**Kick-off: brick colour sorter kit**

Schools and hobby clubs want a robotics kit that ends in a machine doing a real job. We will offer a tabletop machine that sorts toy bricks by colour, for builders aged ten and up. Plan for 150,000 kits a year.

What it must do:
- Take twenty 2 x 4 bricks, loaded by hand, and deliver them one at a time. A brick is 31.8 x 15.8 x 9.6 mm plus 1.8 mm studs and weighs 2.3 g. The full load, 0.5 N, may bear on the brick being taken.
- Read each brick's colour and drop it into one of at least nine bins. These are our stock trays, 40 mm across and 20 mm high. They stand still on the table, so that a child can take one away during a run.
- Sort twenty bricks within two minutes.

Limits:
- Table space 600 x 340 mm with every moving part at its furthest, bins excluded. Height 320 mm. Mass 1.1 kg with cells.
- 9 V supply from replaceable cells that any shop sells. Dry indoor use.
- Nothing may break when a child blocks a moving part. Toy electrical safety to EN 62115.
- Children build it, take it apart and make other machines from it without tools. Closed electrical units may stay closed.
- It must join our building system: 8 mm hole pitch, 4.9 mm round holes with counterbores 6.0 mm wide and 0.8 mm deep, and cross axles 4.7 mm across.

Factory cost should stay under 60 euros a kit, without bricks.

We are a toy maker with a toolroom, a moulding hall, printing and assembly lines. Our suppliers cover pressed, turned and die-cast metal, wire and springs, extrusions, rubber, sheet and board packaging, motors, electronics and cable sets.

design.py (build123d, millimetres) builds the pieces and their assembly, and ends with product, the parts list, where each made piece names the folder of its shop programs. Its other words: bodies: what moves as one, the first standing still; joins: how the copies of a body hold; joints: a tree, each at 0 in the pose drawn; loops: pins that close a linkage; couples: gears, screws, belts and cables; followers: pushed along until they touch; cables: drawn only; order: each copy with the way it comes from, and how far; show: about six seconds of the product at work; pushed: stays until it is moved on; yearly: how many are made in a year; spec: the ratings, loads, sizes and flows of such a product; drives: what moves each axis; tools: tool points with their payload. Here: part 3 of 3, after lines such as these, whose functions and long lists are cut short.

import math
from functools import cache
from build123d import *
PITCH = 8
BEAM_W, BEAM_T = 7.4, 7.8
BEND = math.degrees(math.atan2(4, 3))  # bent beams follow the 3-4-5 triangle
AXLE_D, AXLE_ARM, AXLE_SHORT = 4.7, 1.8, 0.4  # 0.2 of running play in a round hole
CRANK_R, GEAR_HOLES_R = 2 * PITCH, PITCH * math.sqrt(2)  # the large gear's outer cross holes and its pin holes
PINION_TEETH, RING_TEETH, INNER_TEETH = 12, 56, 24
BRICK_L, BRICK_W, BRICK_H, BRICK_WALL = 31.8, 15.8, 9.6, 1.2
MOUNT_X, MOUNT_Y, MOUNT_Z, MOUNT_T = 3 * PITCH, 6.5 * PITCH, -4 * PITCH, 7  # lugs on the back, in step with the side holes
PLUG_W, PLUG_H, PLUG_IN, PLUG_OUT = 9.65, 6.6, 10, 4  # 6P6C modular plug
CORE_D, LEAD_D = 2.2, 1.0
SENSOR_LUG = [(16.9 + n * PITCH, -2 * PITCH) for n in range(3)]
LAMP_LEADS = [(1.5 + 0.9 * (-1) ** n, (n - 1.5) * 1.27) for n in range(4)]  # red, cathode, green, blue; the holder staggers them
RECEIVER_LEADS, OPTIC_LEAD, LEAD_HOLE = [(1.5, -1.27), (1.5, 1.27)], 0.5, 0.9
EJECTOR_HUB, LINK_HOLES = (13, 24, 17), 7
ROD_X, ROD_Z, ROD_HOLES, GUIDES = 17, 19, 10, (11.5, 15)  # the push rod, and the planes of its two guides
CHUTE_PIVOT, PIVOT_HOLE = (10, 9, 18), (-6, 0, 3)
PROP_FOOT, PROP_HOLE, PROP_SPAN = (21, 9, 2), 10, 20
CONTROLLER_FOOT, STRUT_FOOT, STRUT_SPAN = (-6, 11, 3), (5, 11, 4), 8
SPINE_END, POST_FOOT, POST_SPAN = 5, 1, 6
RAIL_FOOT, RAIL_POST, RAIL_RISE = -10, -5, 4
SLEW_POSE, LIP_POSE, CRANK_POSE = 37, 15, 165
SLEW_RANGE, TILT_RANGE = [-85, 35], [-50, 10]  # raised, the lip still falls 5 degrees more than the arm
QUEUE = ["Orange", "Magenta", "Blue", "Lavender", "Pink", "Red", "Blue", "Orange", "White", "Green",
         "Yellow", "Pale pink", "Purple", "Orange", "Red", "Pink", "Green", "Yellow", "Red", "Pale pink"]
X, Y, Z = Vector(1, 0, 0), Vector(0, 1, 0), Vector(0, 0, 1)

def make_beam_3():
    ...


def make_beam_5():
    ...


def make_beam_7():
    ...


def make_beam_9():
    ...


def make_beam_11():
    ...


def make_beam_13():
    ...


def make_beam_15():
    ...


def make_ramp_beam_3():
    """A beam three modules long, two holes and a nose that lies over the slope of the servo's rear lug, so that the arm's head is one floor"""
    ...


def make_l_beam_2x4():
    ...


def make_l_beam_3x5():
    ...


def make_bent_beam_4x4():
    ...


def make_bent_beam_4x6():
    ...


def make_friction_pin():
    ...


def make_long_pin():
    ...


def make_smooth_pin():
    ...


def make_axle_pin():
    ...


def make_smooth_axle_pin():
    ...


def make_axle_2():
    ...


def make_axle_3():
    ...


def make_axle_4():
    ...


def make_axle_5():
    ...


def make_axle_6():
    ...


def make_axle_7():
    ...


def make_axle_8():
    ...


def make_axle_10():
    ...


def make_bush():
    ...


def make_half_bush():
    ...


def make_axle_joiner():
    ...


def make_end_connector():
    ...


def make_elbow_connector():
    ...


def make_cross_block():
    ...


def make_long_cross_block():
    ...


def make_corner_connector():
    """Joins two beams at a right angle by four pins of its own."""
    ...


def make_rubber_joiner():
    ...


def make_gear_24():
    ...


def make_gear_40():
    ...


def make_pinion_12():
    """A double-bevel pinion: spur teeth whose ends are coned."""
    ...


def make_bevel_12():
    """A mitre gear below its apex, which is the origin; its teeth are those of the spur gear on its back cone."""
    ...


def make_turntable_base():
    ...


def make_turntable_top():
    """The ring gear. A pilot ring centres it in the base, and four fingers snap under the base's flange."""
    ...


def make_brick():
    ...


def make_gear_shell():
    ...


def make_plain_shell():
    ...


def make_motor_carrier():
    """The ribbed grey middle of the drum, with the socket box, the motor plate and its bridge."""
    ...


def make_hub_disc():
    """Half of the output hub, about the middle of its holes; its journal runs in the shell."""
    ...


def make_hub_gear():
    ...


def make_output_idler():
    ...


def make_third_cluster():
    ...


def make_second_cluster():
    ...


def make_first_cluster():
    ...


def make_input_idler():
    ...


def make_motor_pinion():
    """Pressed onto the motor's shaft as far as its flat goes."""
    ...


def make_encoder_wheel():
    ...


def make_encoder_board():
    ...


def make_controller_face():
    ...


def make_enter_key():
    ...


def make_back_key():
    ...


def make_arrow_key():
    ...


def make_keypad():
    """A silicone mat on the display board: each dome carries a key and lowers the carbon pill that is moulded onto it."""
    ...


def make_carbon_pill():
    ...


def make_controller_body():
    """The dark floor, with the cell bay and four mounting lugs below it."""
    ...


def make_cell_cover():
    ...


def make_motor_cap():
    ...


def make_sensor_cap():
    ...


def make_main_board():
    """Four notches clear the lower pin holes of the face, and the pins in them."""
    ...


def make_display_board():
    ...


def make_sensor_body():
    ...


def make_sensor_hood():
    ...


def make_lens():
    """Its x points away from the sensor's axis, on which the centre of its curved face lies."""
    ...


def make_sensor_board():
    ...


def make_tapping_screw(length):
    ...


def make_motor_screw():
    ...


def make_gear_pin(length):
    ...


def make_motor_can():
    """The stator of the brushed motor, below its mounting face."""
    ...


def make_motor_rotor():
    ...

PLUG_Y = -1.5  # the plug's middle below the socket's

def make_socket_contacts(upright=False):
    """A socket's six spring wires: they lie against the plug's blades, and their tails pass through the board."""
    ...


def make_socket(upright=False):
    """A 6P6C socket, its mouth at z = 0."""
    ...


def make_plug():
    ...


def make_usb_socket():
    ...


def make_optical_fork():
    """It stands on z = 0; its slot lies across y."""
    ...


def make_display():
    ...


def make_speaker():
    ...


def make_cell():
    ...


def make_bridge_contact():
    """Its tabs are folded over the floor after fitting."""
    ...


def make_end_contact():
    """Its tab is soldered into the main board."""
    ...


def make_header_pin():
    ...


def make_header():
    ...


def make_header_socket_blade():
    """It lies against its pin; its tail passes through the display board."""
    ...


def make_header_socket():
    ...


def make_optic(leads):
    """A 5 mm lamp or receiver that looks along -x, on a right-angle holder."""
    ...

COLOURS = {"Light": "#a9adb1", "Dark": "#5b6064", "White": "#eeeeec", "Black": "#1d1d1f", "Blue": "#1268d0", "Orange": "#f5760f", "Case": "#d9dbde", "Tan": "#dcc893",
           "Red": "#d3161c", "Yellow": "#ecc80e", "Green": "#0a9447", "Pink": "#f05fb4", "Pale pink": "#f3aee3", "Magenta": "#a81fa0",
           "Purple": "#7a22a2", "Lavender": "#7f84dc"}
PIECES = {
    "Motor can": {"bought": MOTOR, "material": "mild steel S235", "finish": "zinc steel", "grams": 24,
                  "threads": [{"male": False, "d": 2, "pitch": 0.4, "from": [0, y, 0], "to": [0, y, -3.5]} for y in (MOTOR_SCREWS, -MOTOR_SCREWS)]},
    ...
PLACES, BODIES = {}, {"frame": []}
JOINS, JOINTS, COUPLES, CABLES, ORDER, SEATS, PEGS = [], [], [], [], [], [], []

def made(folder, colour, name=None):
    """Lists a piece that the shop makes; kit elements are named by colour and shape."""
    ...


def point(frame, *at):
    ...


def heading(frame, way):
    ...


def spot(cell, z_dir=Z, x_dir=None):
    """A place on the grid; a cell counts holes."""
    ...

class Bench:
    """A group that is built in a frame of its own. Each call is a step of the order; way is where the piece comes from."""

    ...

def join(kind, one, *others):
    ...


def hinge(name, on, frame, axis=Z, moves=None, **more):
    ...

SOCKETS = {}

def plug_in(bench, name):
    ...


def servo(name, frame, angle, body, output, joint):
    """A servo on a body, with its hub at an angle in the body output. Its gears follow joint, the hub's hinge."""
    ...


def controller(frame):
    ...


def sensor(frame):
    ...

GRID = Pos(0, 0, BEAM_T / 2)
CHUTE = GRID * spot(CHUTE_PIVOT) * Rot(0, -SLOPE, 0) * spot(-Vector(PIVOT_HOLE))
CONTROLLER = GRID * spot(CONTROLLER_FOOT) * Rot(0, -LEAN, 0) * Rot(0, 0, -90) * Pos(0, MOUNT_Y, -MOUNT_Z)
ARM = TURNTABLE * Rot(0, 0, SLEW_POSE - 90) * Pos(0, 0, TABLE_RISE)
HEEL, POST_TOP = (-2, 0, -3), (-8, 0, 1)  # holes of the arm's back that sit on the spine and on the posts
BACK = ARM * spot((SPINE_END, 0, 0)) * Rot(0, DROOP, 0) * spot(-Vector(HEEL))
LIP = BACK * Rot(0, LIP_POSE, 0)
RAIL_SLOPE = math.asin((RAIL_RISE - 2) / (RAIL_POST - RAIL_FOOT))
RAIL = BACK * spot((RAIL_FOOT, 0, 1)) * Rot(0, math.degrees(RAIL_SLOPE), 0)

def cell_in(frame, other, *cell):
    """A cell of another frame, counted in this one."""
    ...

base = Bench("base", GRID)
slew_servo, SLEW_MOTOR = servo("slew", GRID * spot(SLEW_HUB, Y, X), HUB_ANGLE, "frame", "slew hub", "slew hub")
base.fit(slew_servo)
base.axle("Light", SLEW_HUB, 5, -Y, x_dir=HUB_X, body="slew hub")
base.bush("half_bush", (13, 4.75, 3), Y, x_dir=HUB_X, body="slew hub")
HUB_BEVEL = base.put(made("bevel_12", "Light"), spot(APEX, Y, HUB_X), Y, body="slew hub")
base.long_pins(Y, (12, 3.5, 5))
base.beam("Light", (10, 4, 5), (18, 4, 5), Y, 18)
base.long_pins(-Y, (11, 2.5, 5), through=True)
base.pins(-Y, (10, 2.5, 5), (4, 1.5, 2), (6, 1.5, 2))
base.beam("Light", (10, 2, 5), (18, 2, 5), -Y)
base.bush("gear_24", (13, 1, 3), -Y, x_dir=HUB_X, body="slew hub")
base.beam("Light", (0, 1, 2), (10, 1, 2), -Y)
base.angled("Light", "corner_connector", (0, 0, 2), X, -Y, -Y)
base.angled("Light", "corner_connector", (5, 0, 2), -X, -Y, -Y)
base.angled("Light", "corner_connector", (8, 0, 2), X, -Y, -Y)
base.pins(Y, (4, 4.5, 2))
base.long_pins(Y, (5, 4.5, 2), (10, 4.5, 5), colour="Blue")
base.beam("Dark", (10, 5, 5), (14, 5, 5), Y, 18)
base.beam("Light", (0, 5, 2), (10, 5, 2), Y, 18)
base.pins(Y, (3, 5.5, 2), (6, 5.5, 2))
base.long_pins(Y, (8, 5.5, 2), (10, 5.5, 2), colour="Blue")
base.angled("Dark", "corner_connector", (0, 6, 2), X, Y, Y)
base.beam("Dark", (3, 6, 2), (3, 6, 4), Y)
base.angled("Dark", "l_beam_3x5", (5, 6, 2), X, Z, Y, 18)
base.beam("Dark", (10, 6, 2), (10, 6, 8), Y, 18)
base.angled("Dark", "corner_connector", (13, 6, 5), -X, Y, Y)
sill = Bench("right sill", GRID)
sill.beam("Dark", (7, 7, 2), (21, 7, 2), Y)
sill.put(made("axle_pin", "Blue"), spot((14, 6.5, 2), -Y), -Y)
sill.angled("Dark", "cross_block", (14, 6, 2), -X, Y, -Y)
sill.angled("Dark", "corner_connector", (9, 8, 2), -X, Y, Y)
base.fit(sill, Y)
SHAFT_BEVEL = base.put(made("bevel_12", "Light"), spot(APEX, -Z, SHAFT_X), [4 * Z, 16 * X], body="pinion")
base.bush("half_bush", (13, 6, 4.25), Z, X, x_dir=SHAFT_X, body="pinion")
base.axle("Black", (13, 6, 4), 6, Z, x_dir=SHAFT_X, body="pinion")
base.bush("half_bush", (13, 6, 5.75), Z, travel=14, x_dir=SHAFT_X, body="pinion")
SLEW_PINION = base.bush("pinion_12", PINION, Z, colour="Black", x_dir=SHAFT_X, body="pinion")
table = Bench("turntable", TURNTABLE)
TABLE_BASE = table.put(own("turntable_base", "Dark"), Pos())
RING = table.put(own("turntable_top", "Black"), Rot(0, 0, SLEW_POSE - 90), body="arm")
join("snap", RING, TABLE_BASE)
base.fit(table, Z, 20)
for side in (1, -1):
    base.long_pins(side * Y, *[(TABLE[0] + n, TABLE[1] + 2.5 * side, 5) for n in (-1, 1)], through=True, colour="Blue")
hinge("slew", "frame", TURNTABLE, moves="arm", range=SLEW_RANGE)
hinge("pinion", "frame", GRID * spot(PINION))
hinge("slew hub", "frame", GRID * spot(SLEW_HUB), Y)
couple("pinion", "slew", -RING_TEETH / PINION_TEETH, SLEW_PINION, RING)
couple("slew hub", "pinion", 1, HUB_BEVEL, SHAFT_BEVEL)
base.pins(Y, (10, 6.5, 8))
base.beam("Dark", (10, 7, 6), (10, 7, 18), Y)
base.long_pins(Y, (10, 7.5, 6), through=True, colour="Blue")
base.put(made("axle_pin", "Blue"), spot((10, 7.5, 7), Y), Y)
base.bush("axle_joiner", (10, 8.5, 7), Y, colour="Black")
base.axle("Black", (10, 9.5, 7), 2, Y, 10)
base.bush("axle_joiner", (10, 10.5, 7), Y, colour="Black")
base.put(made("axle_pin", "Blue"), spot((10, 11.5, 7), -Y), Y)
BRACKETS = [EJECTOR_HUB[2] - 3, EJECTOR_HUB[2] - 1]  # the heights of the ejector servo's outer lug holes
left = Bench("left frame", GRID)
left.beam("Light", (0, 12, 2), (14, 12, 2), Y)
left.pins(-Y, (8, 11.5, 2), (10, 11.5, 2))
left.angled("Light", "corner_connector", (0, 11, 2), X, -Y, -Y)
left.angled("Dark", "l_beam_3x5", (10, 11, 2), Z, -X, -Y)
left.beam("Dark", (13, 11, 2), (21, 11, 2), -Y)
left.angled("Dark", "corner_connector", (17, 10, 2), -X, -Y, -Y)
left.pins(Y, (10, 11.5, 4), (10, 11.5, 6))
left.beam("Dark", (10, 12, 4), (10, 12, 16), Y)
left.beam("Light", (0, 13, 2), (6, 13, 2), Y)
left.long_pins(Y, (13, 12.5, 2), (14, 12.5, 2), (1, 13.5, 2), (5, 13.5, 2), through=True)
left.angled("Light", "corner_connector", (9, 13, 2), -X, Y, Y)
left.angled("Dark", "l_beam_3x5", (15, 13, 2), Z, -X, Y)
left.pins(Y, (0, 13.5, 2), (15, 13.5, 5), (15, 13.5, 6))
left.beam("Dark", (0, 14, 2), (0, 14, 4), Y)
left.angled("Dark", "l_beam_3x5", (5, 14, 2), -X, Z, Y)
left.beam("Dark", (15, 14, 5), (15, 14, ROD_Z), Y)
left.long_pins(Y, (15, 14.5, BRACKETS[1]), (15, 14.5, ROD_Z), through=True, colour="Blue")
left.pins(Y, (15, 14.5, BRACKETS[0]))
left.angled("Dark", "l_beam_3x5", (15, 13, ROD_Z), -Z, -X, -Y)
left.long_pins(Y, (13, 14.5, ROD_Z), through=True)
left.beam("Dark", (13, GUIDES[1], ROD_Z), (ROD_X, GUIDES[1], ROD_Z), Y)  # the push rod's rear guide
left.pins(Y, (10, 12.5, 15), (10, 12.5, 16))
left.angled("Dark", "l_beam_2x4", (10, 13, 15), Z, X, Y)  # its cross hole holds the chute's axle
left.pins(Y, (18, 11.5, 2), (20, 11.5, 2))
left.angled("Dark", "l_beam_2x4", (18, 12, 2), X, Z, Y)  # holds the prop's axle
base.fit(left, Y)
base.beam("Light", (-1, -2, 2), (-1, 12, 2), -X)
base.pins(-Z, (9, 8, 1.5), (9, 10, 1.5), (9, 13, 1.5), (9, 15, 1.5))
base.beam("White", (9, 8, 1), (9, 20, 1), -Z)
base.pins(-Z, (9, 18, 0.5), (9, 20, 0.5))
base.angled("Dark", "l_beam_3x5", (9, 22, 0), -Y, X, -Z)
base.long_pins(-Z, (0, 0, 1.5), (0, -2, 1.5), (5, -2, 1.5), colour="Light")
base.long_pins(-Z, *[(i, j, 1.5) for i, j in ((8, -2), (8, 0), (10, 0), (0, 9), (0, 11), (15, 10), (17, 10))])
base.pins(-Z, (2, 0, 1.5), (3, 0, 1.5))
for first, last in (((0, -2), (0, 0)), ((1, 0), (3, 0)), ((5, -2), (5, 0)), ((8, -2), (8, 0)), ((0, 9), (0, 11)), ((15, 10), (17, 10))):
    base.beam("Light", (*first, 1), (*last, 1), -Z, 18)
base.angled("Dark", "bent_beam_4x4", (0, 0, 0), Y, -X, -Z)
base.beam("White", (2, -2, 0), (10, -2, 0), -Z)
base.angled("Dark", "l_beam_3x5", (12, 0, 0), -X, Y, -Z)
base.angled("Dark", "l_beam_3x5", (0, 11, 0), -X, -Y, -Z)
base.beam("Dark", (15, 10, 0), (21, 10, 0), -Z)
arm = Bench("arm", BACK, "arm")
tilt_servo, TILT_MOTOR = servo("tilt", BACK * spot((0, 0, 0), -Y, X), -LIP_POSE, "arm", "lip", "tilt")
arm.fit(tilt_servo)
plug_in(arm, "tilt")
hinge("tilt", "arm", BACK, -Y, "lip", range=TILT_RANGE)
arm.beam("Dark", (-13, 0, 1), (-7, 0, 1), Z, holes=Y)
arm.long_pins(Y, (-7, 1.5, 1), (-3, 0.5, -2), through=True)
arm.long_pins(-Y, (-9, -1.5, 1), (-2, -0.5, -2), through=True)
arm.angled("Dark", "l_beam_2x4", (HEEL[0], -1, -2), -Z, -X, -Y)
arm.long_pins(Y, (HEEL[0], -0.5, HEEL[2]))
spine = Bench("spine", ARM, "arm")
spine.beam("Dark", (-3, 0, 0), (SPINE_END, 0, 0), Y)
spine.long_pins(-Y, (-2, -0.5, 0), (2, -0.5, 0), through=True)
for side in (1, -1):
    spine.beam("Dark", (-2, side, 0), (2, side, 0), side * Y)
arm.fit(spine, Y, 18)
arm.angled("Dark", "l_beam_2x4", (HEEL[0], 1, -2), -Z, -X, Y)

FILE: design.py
for side, long_at, short_at in ((1, -12, -11), (-1, -11, -12)):
    arm.angled("Light", "ramp_beam_3", (-12, side, 1), X, Z, side * Y)
    arm.long_pins(side * Y, (long_at, 1.5 * side, 1), through=True)
    arm.pins(side * Y, (short_at, 1.5 * side, 1))
    arm.long_pins(side * Y, (POST_TOP[0], 1.5 * side, 1))
    arm.beam("White", (-12, 2 * side, 1), (-2, 2 * side, 1), side * Y, 18)
    arm.pins(side * Y, (RAIL_FOOT, 2.5 * side, 1), (RAIL_POST, 2.5 * side, 1))

arm.frame, arm.body = LIP, "lip"
arm.axle("Light", (0, 0, 0), 5, Y)
for side in (1, -1):
    arm.pins(side * Y, (1, 1.5 * side, 0))
arm.beam("Dark", (0, -2, 0), (6, -2, 0), -Y)
arm.long_pins(Y, (4, -1.5, 0), (6, -1.5, 0))
arm.long_pins(Y, (2, -1.5, 0), (5, -1.5, 0), through=True)
arm.beam("Light", (2, -1, 0), (4, -1, 0), Y, 18)
arm.beam("Dark", (5, -1, 0), (7, -1, 0), Y, 18)
arm.long_pins(Y, (3, -0.5, 0), (7, -0.5, 0))
for j in (0, 1):
    arm.beam("Light", (2, j, 0), (4, j, 0), Y, 18)
    LIP_END = arm.beam("Dark", (5, j, 0), (7, j, 0), Y, 18)
arm.pins(Y, (4, 1.5, 0), (6, 1.5, 0))
arm.long_pins(Y, (2, 1.5, 0), (5, 1.5, 0))
arm.beam("Dark", (0, 2, 0), (6, 2, 0), Y, 18)
for side in (1, -1):
    arm.pins(side * Y, (3, 2.5 * side, 0))
    arm.beam("Dark", (2, 3 * side, 0), (4, 3 * side, 0), side * Y)
    arm.angled("Light", "cross_block", (5, 3 * side, 1), -Z, X, side * Y)
    arm.axle("Black", (4, 3 * side, 1), 5, X)
    arm.bush("axle_joiner", (2, 3 * side, 1), -X, travel=18)

arm.frame, arm.body = RAIL, "arm"
for side in (1, -1):
    rail, lane = Bench(f"guide rail {'left' if side > 0 else 'right'}", RAIL, "arm"), 3 * side
    rail.angled("Black", "elbow_connector", (0, lane, RAIL_RISE), X, -Z, Y)
    rail.axle("Black", (0, lane, RAIL_RISE / 2), 3, -Z, 10)
    rail.angled("Black", "end_connector", (0, lane, 0), Z, X, -Z)
    rail.axle("Black", (1.5, lane, RAIL_RISE), 2, X, 10)
    rail.bush("axle_joiner", (2.5, lane, RAIL_RISE), X, colour="Black")
    rail.axle("Black", (6, lane, RAIL_RISE), 7, X, 10)
    rail.angled("Black", "long_cross_block", ((RAIL_POST - RAIL_FOOT) * math.cos(RAIL_SLOPE), lane, RAIL_RISE), -Z, X, X, 46)
    rail.angled("Black", "cross_block", (7.25, lane, RAIL_RISE), -Z, X, X, 24)
    arm.fit(rail, side * Y)

base.frame, base.body = ARM, "arm"
base.fit(arm, Z, 16)
for side in (1, -1):
    base.long_pins(side * Y, (-1, 2.5 * side, 0), (POST_FOOT, 2.5 * side, 0), through=True, colour="Blue")
    base.beam("Black", (POST_FOOT, 3 * side, 0), cell_in(ARM, BACK, *POST_TOP) + 3 * side * Y, side * Y)
base.frame, base.body = GRID, "frame"

# ================================================================ chute: x counts holes up the slope, y lanes to the left, z rows above the floor's
chute = Bench("chute", CHUTE)
OUTER, RIGHT_FLOOR, LEFT_FLOOR = [(0, 10), (11, 25), (26, 38)], [(-1, 13), (14, 28), (29, 39)], [(0, 14), (15, 29), (30, 38)]
MIDDLE = [(-6, 4), (19, 21), (33, 35)]
RAILS = {-1: [(3, 15), (16, 28), (29, 39)], 1: [(2, 16), (17, 29), (30, 40)]}


def chute_row(spans, lane, row=0, way=Y, travel=18):
    for first, last in spans:
        chute.beam("White", (first, lane, row), (last, lane, row), way, travel)


def along(holes, lane, row=0):
    return [(n, lane, row) for n in holes]


chute_row(OUTER, -2.5)
chute.pins(Y, *along((11, 13, 26, 28, 29), -2))
chute.long_pins(Y, *along((0, 4, 19, 33), -2))
chute_row(RIGHT_FLOOR, -1.5)
chute.long_pins(Y, *along((1, 20, 34), -1))
chute_row(MIDDLE, -0.5)
chute.long_pins(Y, *along((-6, -4, -1, 2, 21, 35), 0))
chute_row(MIDDLE, 0.5)
PROP_RUN = cell_in(CHUTE, GRID, *PROP_FOOT) - Vector(PROP_HOLE, 0, 0)
prop = Bench("prop", CHUTE * spot((PROP_HOLE, 0, 0), PROP_RUN.normalized().cross(Y), PROP_RUN))
prop.beam("Dark", (0, 0.5, 0), (12, 0.5, 0), Y)
prop.pins(-Y, (PROP_SPAN - 12, 0, 0), (12, 0, 0))
prop.beam("Dark", (PROP_SPAN - 12, -0.5, 0), (PROP_SPAN, -0.5, 0), -Y)
chute.fit(prop, Y)
chute.long_pins(Y, *along((0, 4, PROP_HOLE, 33), 1))
chute_row(LEFT_FLOOR, 1.5)
chute.angled("Dark", "l_beam_3x5", (-6, 1.5, 0), Z, X, Y)
chute.beam("Dark", (-1, 1.5, -1), (-1, 1.5, 7), Y)
chute.pins(Y, *along((11, 14, 15, 26, 29, 30), 2))
chute_row(OUTER, 2.5)

# Dark splices outside the floor carry the rails. Each pair of cross blocks: the hole of its axle, of its lower and of its upper pin.
BLOCKS = {-1: [(8, 7, 7), (9, 10, 10), (36, 35, 37)], 1: [(9, 8, 10), (37, 36, 36)]}
SPLICES = {-1: [("l_beam_2x4", 14, 1, X, -Z), ("l_beam_2x4", 24, 1, -X, -Z)],
           1: [("l_beam_2x4", 6, 0, -X, Z), ("l_beam_3x5", 19, 1, -X, -Z), ("l_beam_2x4", 24, 1, X, -Z)]}
RAIL_PINS = {-1: (15, 16, 24), 1: (6, 16, 17, 25)}
BENT_AT = {-1: 30, 1: 31}
for side in (-1, 1):
    out, lane = side * Y, 3.5 * side
    chute.long_pins(out, *along([n for _, n, _ in BLOCKS[side]] + [n for _, n, *_ in SPLICES[side]], 3 * side), through=True)
    for folder, n, row, long_leg, short_leg in SPLICES[side]:
        chute.angled("Dark", folder, (n, lane, row), long_leg, short_leg, out)
    for n, lower, upper in BLOCKS[side]:
        chute.angled("Dark", "cross_block", (n, lane, 0), X * (lower - n), Z, out)
        chute.axle("Black", (n, lane, 0.5), 2, Z, 10)
        chute.angled("Dark", "cross_block", (n, lane, 1), X * (upper - n), Z, Z)
    chute.pins(-out, *along([*RAIL_PINS[side], *[n for *_, n in BLOCKS[side]]], 3 * side, 1))
    chute_row(RAILS[side], 2.5 * side, 1, -out, 10)
    chute.pins(out, *along((BENT_AT[side] - 2, BENT_AT[side] - 1), 3 * side, 1))
    chute.angled("Dark", "bent_beam_4x4", (BENT_AT[side], lane, 1), X, -Z, out)
chute.pins(Y, (34, 3, 1))

# The foot: end stop, a fence that keeps the leaving brick from slewing downhill, drop-point axle in its rubber joiner, sensor and its brace
chute.long_pins(-Y, (-1, 1, 1))
chute.beam("Light", (-3, 0.5, 1), (-1, 0.5, 1), -Y, 18)
chute.pins(-Y, (-2, 0, 1), (-1, 1, 5))
chute.beam("Light", (-3, -0.5, 1), (-1, -0.5, 1), -Y)
chute.long_pins(-Y, *along((-5, -3), -1), through=True)
chute.angled("Dark", "l_beam_3x5", (-2, -1.5, 0), -X, Z, -Y)
chute.pins(-Y, (-2, -2, 1), (-2, -2, 2))
chute.beam("Dark", (-2, -2.5, 1), (-2, -2.5, 3), -Y)
chute.put(made("axle_pin", "Blue"), spot((-3, -1, 1), -Y), -Y)
chute.angled("Dark", "rubber_joiner", (-3, -1.5, 1), Z, X, -Y)
chute.axle("Light", (-3, -3, 2), 4, -Y, 10)
SENSOR = CHUTE * spot((-1, 0.5, 5), X, Z) * Pos(-SENSOR_LUG[0][0], 0, -SENSOR_LUG[0][1])
chute.fit(sensor(SENSOR), -Y)
brace = Bench("sensor brace", CHUTE)
brace.angled("Dark", "bent_beam_4x4", (-5, 0.5, 3), X, Z, Y)
brace.pins(-Y, (-5, 0, 3))
brace.put(made("axle_pin", "Blue"), spot((-7, 0, 3), -Y), -Y)
brace.angled("Dark", "bent_beam_4x6", (-4, -0.5, 3), X, Z, -Y)
chute.fit(brace, -X, 20)
chute.axle("Light", (-1, 0.5, 7), 3, Y, x_dir=X.rotate(Axis.Y, -BEND))

# At this slope a hole of the sensor's post lies on the frame's grid. It carries the push rod's front guide.
chute.frame = GRID
chute.pins(Y, (15, GUIDES[0] - 0.5, ROD_Z))
chute.angled("Dark", "l_beam_2x4", (ROD_X, GUIDES[0], ROD_Z), -X, Z, Y)

base.fit(chute, Z, 30)
for j in (7.75, 11.25):
    base.bush("half_bush", (10, j, 18), Y, Z)
base.axle("Light", (10, 9.5, 18), 8, -Y)
base.bush("half_bush", (10, 6.25, 18), -Y)
for folder, lane in (("half_bush", -1.25), ("bush", 0.5), ("half_bush", 1.25)):
    base.bush(folder, Vector(PROP_FOOT) + lane * Y, Y, X)
base.axle("Black", Vector(PROP_FOOT) + Y / 2, 6, -Y)

# ================================================================ ejector: crank, link and push rod
# An axle in the front guide's cross hole ties the mast's head to the chute, so that the push stays between the two.
base.bush("half_bush", (14, GUIDES[0] + 0.75, ROD_Z), Y, Z)
base.bush("bush", (14, GUIDES[1] - 1, ROD_Z), Y, Z)
base.axle("Light", (14, GUIDES[0] + 2, ROD_Z), 5, Y)
base.bush("half_bush", (14, GUIDES[1] + 0.75, ROD_Z), Y)

EJECTOR, WRIST_Z = GRID * spot(EJECTOR_HUB, -X, Z), ROD_Z - 1
LINK, CRANK, OFFSET = LINK_HOLES - 1, CRANK_R / PITCH, WRIST_Z - EJECTOR_HUB[2]  # the hub lies low, so that the link pushes toward the guides
CRANK_X = Z.rotate(Axis.X, -CRANK_POSE)
CRANK_PIN = Vector(EJECTOR_HUB) + 2.5 * X + CRANK_X * CRANK
WRIST = Vector(ROD_X - 0.5, CRANK_PIN.Y - math.sqrt(LINK ** 2 - (CRANK_PIN.Z - WRIST_Z) ** 2), WRIST_Z)
WRIST_OUT, WRIST_IN = (EJECTOR_HUB[1] - math.sqrt(reach ** 2 - OFFSET ** 2) for reach in (LINK + CRANK, LINK - CRANK))
STROKE, ROD_OUT = (WRIST_IN - WRIST_OUT) * PITCH, (WRIST.Y - WRIST_OUT) * PITCH  # the whole stroke, and what is left of it
ROD_TAIL = 1  # holes of rod behind the middle of its cross block
ROD_MIDDLE = Vector(ROD_X, WRIST.Y + ROD_TAIL - ROD_HOLES / 2, ROD_Z)
ejector = Bench("ejector", GRID)
ejector_servo, EJECTOR_MOTOR = servo("ejector", EJECTOR, CRANK_POSE, "frame", "crank", "ejector")
ejector.fit(ejector_servo)
for k in BRACKETS:
    bracket, lug = Bench(f"ejector bracket {k}", GRID), EJECTOR_HUB[1] - 2
    bracket.beam("Dark", (14, 16, k), (14, lug, k), X)
    bracket.angled("Black", "corner_connector", (13, 16, k), Y, -X, -X)
    bracket.beam("Dark", (11, 15, k), (15, 15, k), -Y)
    ejector.pins(X, (13.5, lug, k))
    ejector.fit(bracket, X)
ejector.axle("Light", EJECTOR_HUB, 5, -X, x_dir=CRANK_X, body="crank")
ejector.bush("gear_24", Vector(EJECTOR_HUB) - 2 * X, -X, x_dir=CRANK_X, body="crank")
ejector.bush("gear_40", Vector(EJECTOR_HUB) + 2 * X, X, x_dir=CRANK_X, body="crank")
base.fit(ejector, Y)
base.put(made("smooth_axle_pin", "Light"), spot(CRANK_PIN, -X, CRANK_X.rotate(Axis.X, 45)), X, body="crank")
LINK_BEAM = base.beam("Dark", CRANK_PIN + X / 2, WRIST - X / 2, X, body="link")
WRIST_PIN = base.put(made("smooth_pin", "Tan"), spot(WRIST, X), X, body="rod")
base.angled("Black", "cross_block", (ROD_X, WRIST.Y, ROD_Z), -Z, Y, X, body="rod")
ROD = base.axle("Black", ROD_MIDDLE, ROD_HOLES, Y, body="rod")
base.bush("half_bush", (ROD_X, WRIST.Y + 0.75, ROD_Z), Y, colour="Black", body="rod")
hinge("ejector", "frame", EJECTOR, moves="crank")
hinge("link", "crank", GRID * spot(CRANK_PIN), X)
JOINTS.append({"name": "rod", "type": "slide", "on": "frame", "moves": "rod", "at": point(GRID, ROD_MIDDLE * PITCH), "axis": [0, -1, 0], "range": [ROD_OUT - STROKE, ROD_OUT]})

# ================================================================ the controller leans on two rails and two struts
STRUT_HEAD = cell_in(GRID, CONTROLLER, 0, MOUNT_Y / PITCH, MOUNT_Z / PITCH)
for side, link in ((-1, 3), (1, 0)):
    lane, foot = CONTROLLER_FOOT[1] + 4 * side, Vector(STRUT_FOOT) + 4 * side * Y
    base.pins(Y, *[(i, lane - 0.5, k) for i, k in ((link, 3), (5, 3), (5, 4))], *([(-6, lane - 0.5, 3), STRUT_HEAD + 3.5 * Y] if side > 0 else []))
    base.beam("Light", (-6, lane, 3), (6, lane, 3), Y)
    base.beam("Light", foot, STRUT_HEAD + 4 * side * Y, Y)
    if side < 0:
        base.pins(Y, (-6, lane + 0.5, 3), STRUT_HEAD - 3.5 * Y)
        base.fit(controller(CONTROLLER), Y)

STOP_X = BEAM_W / 2 - PITCH
PUSHED = BRICK_L / 2 - ((ROD_MIDDLE.Y - ROD_HOLES / 2 - CHUTE_PIVOT[1]) * PITCH + AXLE_SHORT / 2)
base.frame, BRICKS = CHUTE, []
for n, colour in enumerate(QUEUE):
    piece = f"{colour} brick" if n else "Lowest brick"
    PIECES[piece] = {"bought": f"toy brick 2 x 4, {colour.lower()}", "material": "ABS", "finish": f"{COLOURS[colour]} plastic", "grams": 2.3, "prop": n > 0}
    way = [BRICK_W * X, 2 * BRICK_H * Z] if n else [-5 * PITCH * Y]
    BRICKS.append(base.put(piece, Pos(STOP_X + (n + 0.5) * BRICK_W, 0 if n else -PUSHED, BEAM_W / 2), way, body="frame" if n else "brick"))
JOINTS.append({"name": "brick", "type": "slide", "on": "frame", "moves": "brick", "at": point(CHUTE, STOP_X + BRICK_W / 2, 0, BEAM_W / 2), "axis": [0, -1, 0],
               "range": [-PUSHED, ROD_OUT + 1], "comes_out": True})

# ================================================================ electrics
# Supply: six AA cells, 9 V, 3 A at most, through a resettable fuse and a transistor switch that also blocks reversed cells. The orange key
# closes the switch, and the helper processor holds it. Low-dropout regulators make 5 V, 0.2 A (encoders, sensor) and 3.3 V, 0.1 A (processors, display).
# Each motor port has a bridge that works down to 4.5 V and holds the motor to 1 A, half its stall current, and two encoder inputs:
#   port A: ejector motor and encoder; port B: slew motor and encoder; port C: tilt motor and encoder;
#   port 2: colour sensor, 5 V and a two-wire bus. Ports 1, 3 and 4 and the USB socket are free.
# In each servo two leads run from the encoder board, behind its own 0.5 A resettable fuse, to the motor; the display board plugs onto a header.
# There are no brakes, no fan and no emergency stop. The dark key stops the program, which switches the bridges off.
WAYS = {("A", "ejector"): [(32, 109, 125), (46, 106, 114), (59, 114, 76), (80, 146, 32), (97, 169, 17)],
        ("B", "slew"): [(28, 94, 130), (39, 84, 142), (38, 64, 132), (24, 43, 108), (2, 29, 78), (-28, 19, 48), (-59, 19, 22), (-73, 32, 12), (-62, 46, 14),
                        (-41, 41, 28), (-22, 29, 39), (-9, 24, 45)],
        ("C", "tilt"): [(32, 81, 130), (51, 99, 150), (68, 125, 148), (75, 156, 130), (79, 188, 105), (91, 209, 92), (114, 209, 90), (134, 176, 96),
                        (149, 137, 105), (149, 110, 106), (126, 94, 107), (102, 82, 110), (98, 66, 111)],
        ("sensor", "2"): [(105, 76, 224), (83, 85, 236), (65, 99, 226), (59, 117, 202), (66, 118, 180), (70, 105, 160), (65, 88, 128), (50, 62, 98), (27, 46, 74),
                          (2, 43, 59), (-31, 45, 43), (-55, 51, 30), (-75, 65, 20), (-91, 80, 12), (-85, 94, 16)]}
STRANDS = (-1, 0, 1)
for ends, way in WAYS.items():
    (_, start, _), (_, end, body) = (SOCKETS[name] for name in ends)
    for name in ends:
        if name != "tilt":
            plug_in(base, name)
    points = [Vector(point(start, 0, PLUG_Y, PLUG_OUT)), *map(Vector, way), Vector(point(end, 0, PLUG_Y, PLUG_OUT))]
    runs = [(b - a).normalized() for a, b in zip(points, points[1:])]
    runs = [Vector(heading(start, Z)), *[(a + b).normalized() for a, b in zip(runs, runs[1:])], Vector(heading(end, -Z))]
    widths = [Vector(heading(start, X))]
    for run in runs[1:]:
        widths.append((widths[-1] - run * widths[-1].dot(run)).normalized())
    flat = Vector(heading(end, X))
    twist = math.degrees(math.atan2(widths[-1].cross(flat).dot(runs[-1]), widths[-1].dot(flat)))  # each core joins contacts of the same number
    widths = [width.rotate(Axis((0, 0, 0), run), twist * n / (len(way) + 1)) for n, (width, run) in enumerate(zip(widths, runs))]
    for strand in STRANDS:
        CABLES.append({"d": CORE_D, "finish": "black plastic",
                       "through": [[body if n >= len(way) else "frame", list(at + width * strand * CORE_D), list(run)] for n, (at, width, run) in enumerate(zip(points, widths, runs))]})

# Every pin snaps into the round holes at its ends, and shuts in the piece between them; every axle is pressed into its cross holes.
# The link snaps onto two smooth pins, and turns on them; the middle piece on a long pin is also gripped by friction, which no join lists
for kind, peg, start, end in PEGS:
    join(kind, peg, *[seat for seat_kind, seat, at in SEATS if seat_kind == kind and math.dist(start, at) + math.dist(at, end) < math.dist(start, end) + 0.001])
JOINS.remove([WRIST_PIN, LINK_BEAM, "snap"])  # the wrist is the loop's pivot


def copies_of(piece, shape):
    return [place * shape for place in PLACES[piece]]


if __name__ == "__main__":
    assembly = Compound(children=[
        *copies_of("Motor can", make_motor_can()),  # Motor can
        *copies_of("Motor rotor", make_motor_rotor()),  # Motor rotor
        *copies_of("Motor screw", make_motor_screw()),  # Motor screw
        *copies_of("Gear pin 10", make_gear_pin(10)),  # Gear pin 10
        *copies_of("Gear pin 12", make_gear_pin(12)),  # Gear pin 12
        *copies_of("Gear pin 14", make_gear_pin(14)),  # Gear pin 14
        *copies_of("Gear pin 16", make_gear_pin(16)),  # Gear pin 16
        *copies_of("Tapping screw 6.5", make_tapping_screw(6.5)),  # Tapping screw 6.5
        *copies_of("Tapping screw 9.5", make_tapping_screw(9.5)),  # Tapping screw 9.5
        *copies_of("Tapping screw 13", make_tapping_screw(13)),  # Tapping screw 13
        *copies_of("Optical fork", make_optical_fork()),  # Optical fork

        *copies_of("Socket", make_socket()),  # Socket
        *copies_of("Socket contacts", make_socket_contacts()),  # Socket contacts
        *copies_of("Upright socket", make_socket(upright=True)),  # Upright socket
        *copies_of("Upright socket contacts", make_socket_contacts(upright=True)),  # Upright socket contacts
        *copies_of("Header", make_header()),  # Header
        *copies_of("Header pin", make_header_pin()),  # Header pin
        *copies_of("Header socket", make_header_socket()),  # Header socket
        *copies_of("Header socket blade", make_header_socket_blade()),  # Header socket blade
        *copies_of("Cable plug", make_plug()),  # Cable plug
        *copies_of("USB socket", make_usb_socket()),  # USB socket
        *copies_of("Display", make_display()),  # Display
        *copies_of("Speaker", make_speaker()),  # Speaker
        *copies_of("Carbon pill", make_carbon_pill()),  # Carbon pill
        *copies_of("Cell", make_cell()),  # Cell
        *copies_of("Bridge contact", make_bridge_contact()),  # Bridge contact
        *copies_of("End contact", make_end_contact()),  # End contact
        *copies_of("Colour lamp", make_optic(LAMP_LEADS)),  # Colour lamp
        *copies_of("Light receiver", make_optic(RECEIVER_LEADS)),  # Light receiver
        *copies_of("Encoder board", make_encoder_board()),  # Encoder board
        *copies_of("Motor carrier", make_motor_carrier()),  # Motor carrier
        *copies_of("Encoder wheel", make_encoder_wheel()),  # Encoder wheel
        *copies_of("Motor pinion", make_motor_pinion()),  # Motor pinion
        *copies_of("Plain shell", make_plain_shell()),  # Plain shell
        *copies_of("Hub gear", make_hub_gear()),  # Hub gear
        *copies_of("Output idler", make_output_idler()),  # Output idler
        *copies_of("Third cluster", make_third_cluster()),  # Third cluster
        *copies_of("Second cluster", make_second_cluster()),  # Second cluster
        *copies_of("First cluster", make_first_cluster()),  # First cluster
        *copies_of("Input idler", make_input_idler()),  # Input idler
        *copies_of("Gear shell", make_gear_shell()),  # Gear shell
        *copies_of("Hub disc", make_hub_disc()),  # Hub disc
        *copies_of("Light axle 5", make_axle_5()),  # Light axle 5
        *copies_of("Light half bush", make_half_bush()),  # Light half bush
        *copies_of("Light bevel 12", make_bevel_12()),  # Light bevel 12
        *copies_of("Black long pin", make_long_pin()),  # Black long pin
        *copies_of("Light beam 9", make_beam_9()),  # Light beam 9
        *copies_of("Black friction pin", make_friction_pin()),  # Black friction pin
        *copies_of("Light gear 24", make_gear_24()),  # Light gear 24
        *copies_of("Light beam 11", make_beam_11()),  # Light beam 11
        *copies_of("Light corner connector", make_corner_connector()),  # Light corner connector
        *copies_of("Blue long pin", make_long_pin()),  # Blue long pin
        *copies_of("Dark beam 5", make_beam_5()),  # Dark beam 5
        *copies_of("Dark corner connector", make_corner_connector()),  # Dark corner connector
        *copies_of("Dark beam 3", make_beam_3()),  # Dark beam 3
        *copies_of("Dark l beam 3x5", make_l_beam_3x5()),  # Dark l beam 3x5
        *copies_of("Dark beam 7", make_beam_7()),  # Dark beam 7
        *copies_of("Dark beam 15", make_beam_15()),  # Dark beam 15
        *copies_of("Blue axle pin", make_axle_pin()),  # Blue axle pin
        *copies_of("Dark cross block", make_cross_block()),  # Dark cross block
        *copies_of("Black axle 6", make_axle_6()),  # Black axle 6
        *copies_of("Black pinion 12", make_pinion_12()),  # Black pinion 12
        *copies_of("Turntable base", make_turntable_base()),  # Turntable base
        *copies_of("Turntable top", make_turntable_top()),  # Turntable top
        *copies_of("Dark beam 13", make_beam_13()),  # Dark beam 13
        *copies_of("Black axle joiner", make_axle_joiner()),  # Black axle joiner
        *copies_of("Black axle 2", make_axle_2()),  # Black axle 2
        *copies_of("Light beam 15", make_beam_15()),  # Light beam 15
        *copies_of("Dark beam 9", make_beam_9()),  # Dark beam 9
        *copies_of("Light beam 7", make_beam_7()),  # Light beam 7
        *copies_of("Dark l beam 2x4", make_l_beam_2x4()),  # Dark l beam 2x4
        *copies_of("White beam 13", make_beam_13()),  # White beam 13
        *copies_of("Light long pin", make_long_pin()),  # Light long pin
        *copies_of("Light beam 3", make_beam_3()),  # Light beam 3
        *copies_of("Dark bent beam 4x4", make_bent_beam_4x4()),  # Dark bent beam 4x4
        *copies_of("White beam 9", make_beam_9()),  # White beam 9
        *copies_of("Light ramp beam 3", make_ramp_beam_3()),  # Light ramp beam 3
        *copies_of("White beam 11", make_beam_11()),  # White beam 11
        *copies_of("Light cross block", make_cross_block()),  # Light cross block
        *copies_of("Black axle 5", make_axle_5()),  # Black axle 5
        *copies_of("Light axle joiner", make_axle_joiner()),  # Light axle joiner
        *copies_of("Black elbow connector", make_elbow_connector()),  # Black elbow connector
        *copies_of("Black axle 3", make_axle_3()),  # Black axle 3
        *copies_of("Black end connector", make_end_connector()),  # Black end connector
        *copies_of("Black axle 7", make_axle_7()),  # Black axle 7
        *copies_of("Black long cross block", make_long_cross_block()),  # Black long cross block
        *copies_of("Black cross block", make_cross_block()),  # Black cross block
        *copies_of("Black beam 7", make_beam_7()),  # Black beam 7
        *copies_of("White beam 15", make_beam_15()),  # White beam 15
        *copies_of("White beam 3", make_beam_3()),  # White beam 3
        *copies_of("Dark rubber joiner", make_rubber_joiner()),  # Dark rubber joiner
        *copies_of("Light axle 4", make_axle_4()),  # Light axle 4
        *copies_of("Sensor board", make_sensor_board()),  # Sensor board
        *copies_of("Sensor body", make_sensor_body()),  # Sensor body
        *copies_of("Lens", make_lens()),  # Lens
        *copies_of("Sensor hood", make_sensor_hood()),  # Sensor hood
        *copies_of("Dark bent beam 4x6", make_bent_beam_4x6()),  # Dark bent beam 4x6
        *copies_of("Light axle 3", make_axle_3()),  # Light axle 3
        *copies_of("Light axle 8", make_axle_8()),  # Light axle 8
        *copies_of("Light bush", make_bush()),  # Light bush
        *copies_of("Black corner connector", make_corner_connector()),  # Black corner connector
        *copies_of("Light gear 40", make_gear_40()),  # Light gear 40
        *copies_of("Light smooth axle pin", make_smooth_axle_pin()),  # Light smooth axle pin
        *copies_of("Tan smooth pin", make_smooth_pin()),  # Tan smooth pin
        *copies_of("Black axle 10", make_axle_10()),  # Black axle 10
        *copies_of("Black half bush", make_half_bush()),  # Black half bush
        *copies_of("Light beam 13", make_beam_13()),  # Light beam 13
        *copies_of("Display board", make_display_board()),  # Display board
        *copies_of("Controller face", make_controller_face()),  # Controller face
        *copies_of("Enter key", make_enter_key()),  # Enter key
        *copies_of("Back key", make_back_key()),  # Back key
        *copies_of("Arrow key", make_arrow_key()),  # Arrow key
        *copies_of("Keypad", make_keypad()),  # Keypad
        *copies_of("Main board", make_main_board()),  # Main board
        *copies_of("Motor cap", make_motor_cap()),  # Motor cap
        *copies_of("Sensor cap", make_sensor_cap()),  # Sensor cap
        *copies_of("Controller body", make_controller_body()),  # Controller body
        *copies_of("Cell cover", make_cell_cover()),  # Cell cover
        *copies_of("Lowest brick", make_brick()),  # Lowest brick
        *copies_of("Magenta brick", make_brick()),  # Magenta brick
        *copies_of("Blue brick", make_brick()),  # Blue brick
        *copies_of("Lavender brick", make_brick()),  # Lavender brick
        *copies_of("Pink brick", make_brick()),  # Pink brick
        *copies_of("Red brick", make_brick()),  # Red brick
        *copies_of("Orange brick", make_brick()),  # Orange brick
        *copies_of("White brick", make_brick()),  # White brick
        *copies_of("Green brick", make_brick()),  # Green brick
        *copies_of("Yellow brick", make_brick()),  # Yellow brick
        *copies_of("Pale pink brick", make_brick()),  # Pale pink brick
        *copies_of("Purple brick", make_brick()),  # Purple brick
    ])

SLEW_RATIO = RING_TEETH / PINION_TEETH
SERVO = {"rated": 0.17, "peak": 0.24, "speed": 1020}
product = {
    "name": "Brick colour sorter",
    "yearly": 150000,
    "pieces": PIECES,
    "bodies": BODIES,
    "joins": JOINS,
    "joints": JOINTS,
    "couples": COUPLES,
    "loops": [{"between": ["link", "rod"], "at": point(GRID, WRIST * PITCH), "axis": [1, 0, 0]}],
    "followers": [{"joint": "brick", "between": [BRICKS[0], ROD], "pushed": True}],
    "drives": [{"joint": "ejector", "by": EJECTOR_MOTOR, **SERVO}, {"joint": "tilt", "by": TILT_MOTOR, **SERVO},
               {"joint": "slew", "by": SLEW_MOTOR, "rated": 0.63, "peak": 0.9, "speed": round(SERVO["speed"] / SLEW_RATIO)}],  # two gear pairs lose a fifth
    "tools": [{"on": LIP_END, "at": point(LIP, 7 * PITCH, 0, BEAM_W / 2), "payload_kg": 0.0023}],
    "cables": CABLES,
    "order": ORDER + base.steps,
    "show": [{"light": True, "seconds": 0.5}, {"move": {"slew": -70}, "seconds": 1.2}, {"move": {"tilt": TILT_RANGE[1]}, "seconds": 0.8}, {"move": {"ejector": 360}, "seconds": 1.5},
             {"move": {"slew": 20, "tilt": -20}, "seconds": 1.4}, {"move": {"slew": 0, "tilt": 0}, "seconds": 0.8}],
    "spec": {"grams": 950, "volts": 9,
             "work": [{"drive": "ejector", "by": "motor", "out": "rod", "travel": round(STROKE, 1), "newtons": 0.5, "rated": 1000 * SERVO["rated"]}]},  # a full queue's weight
}
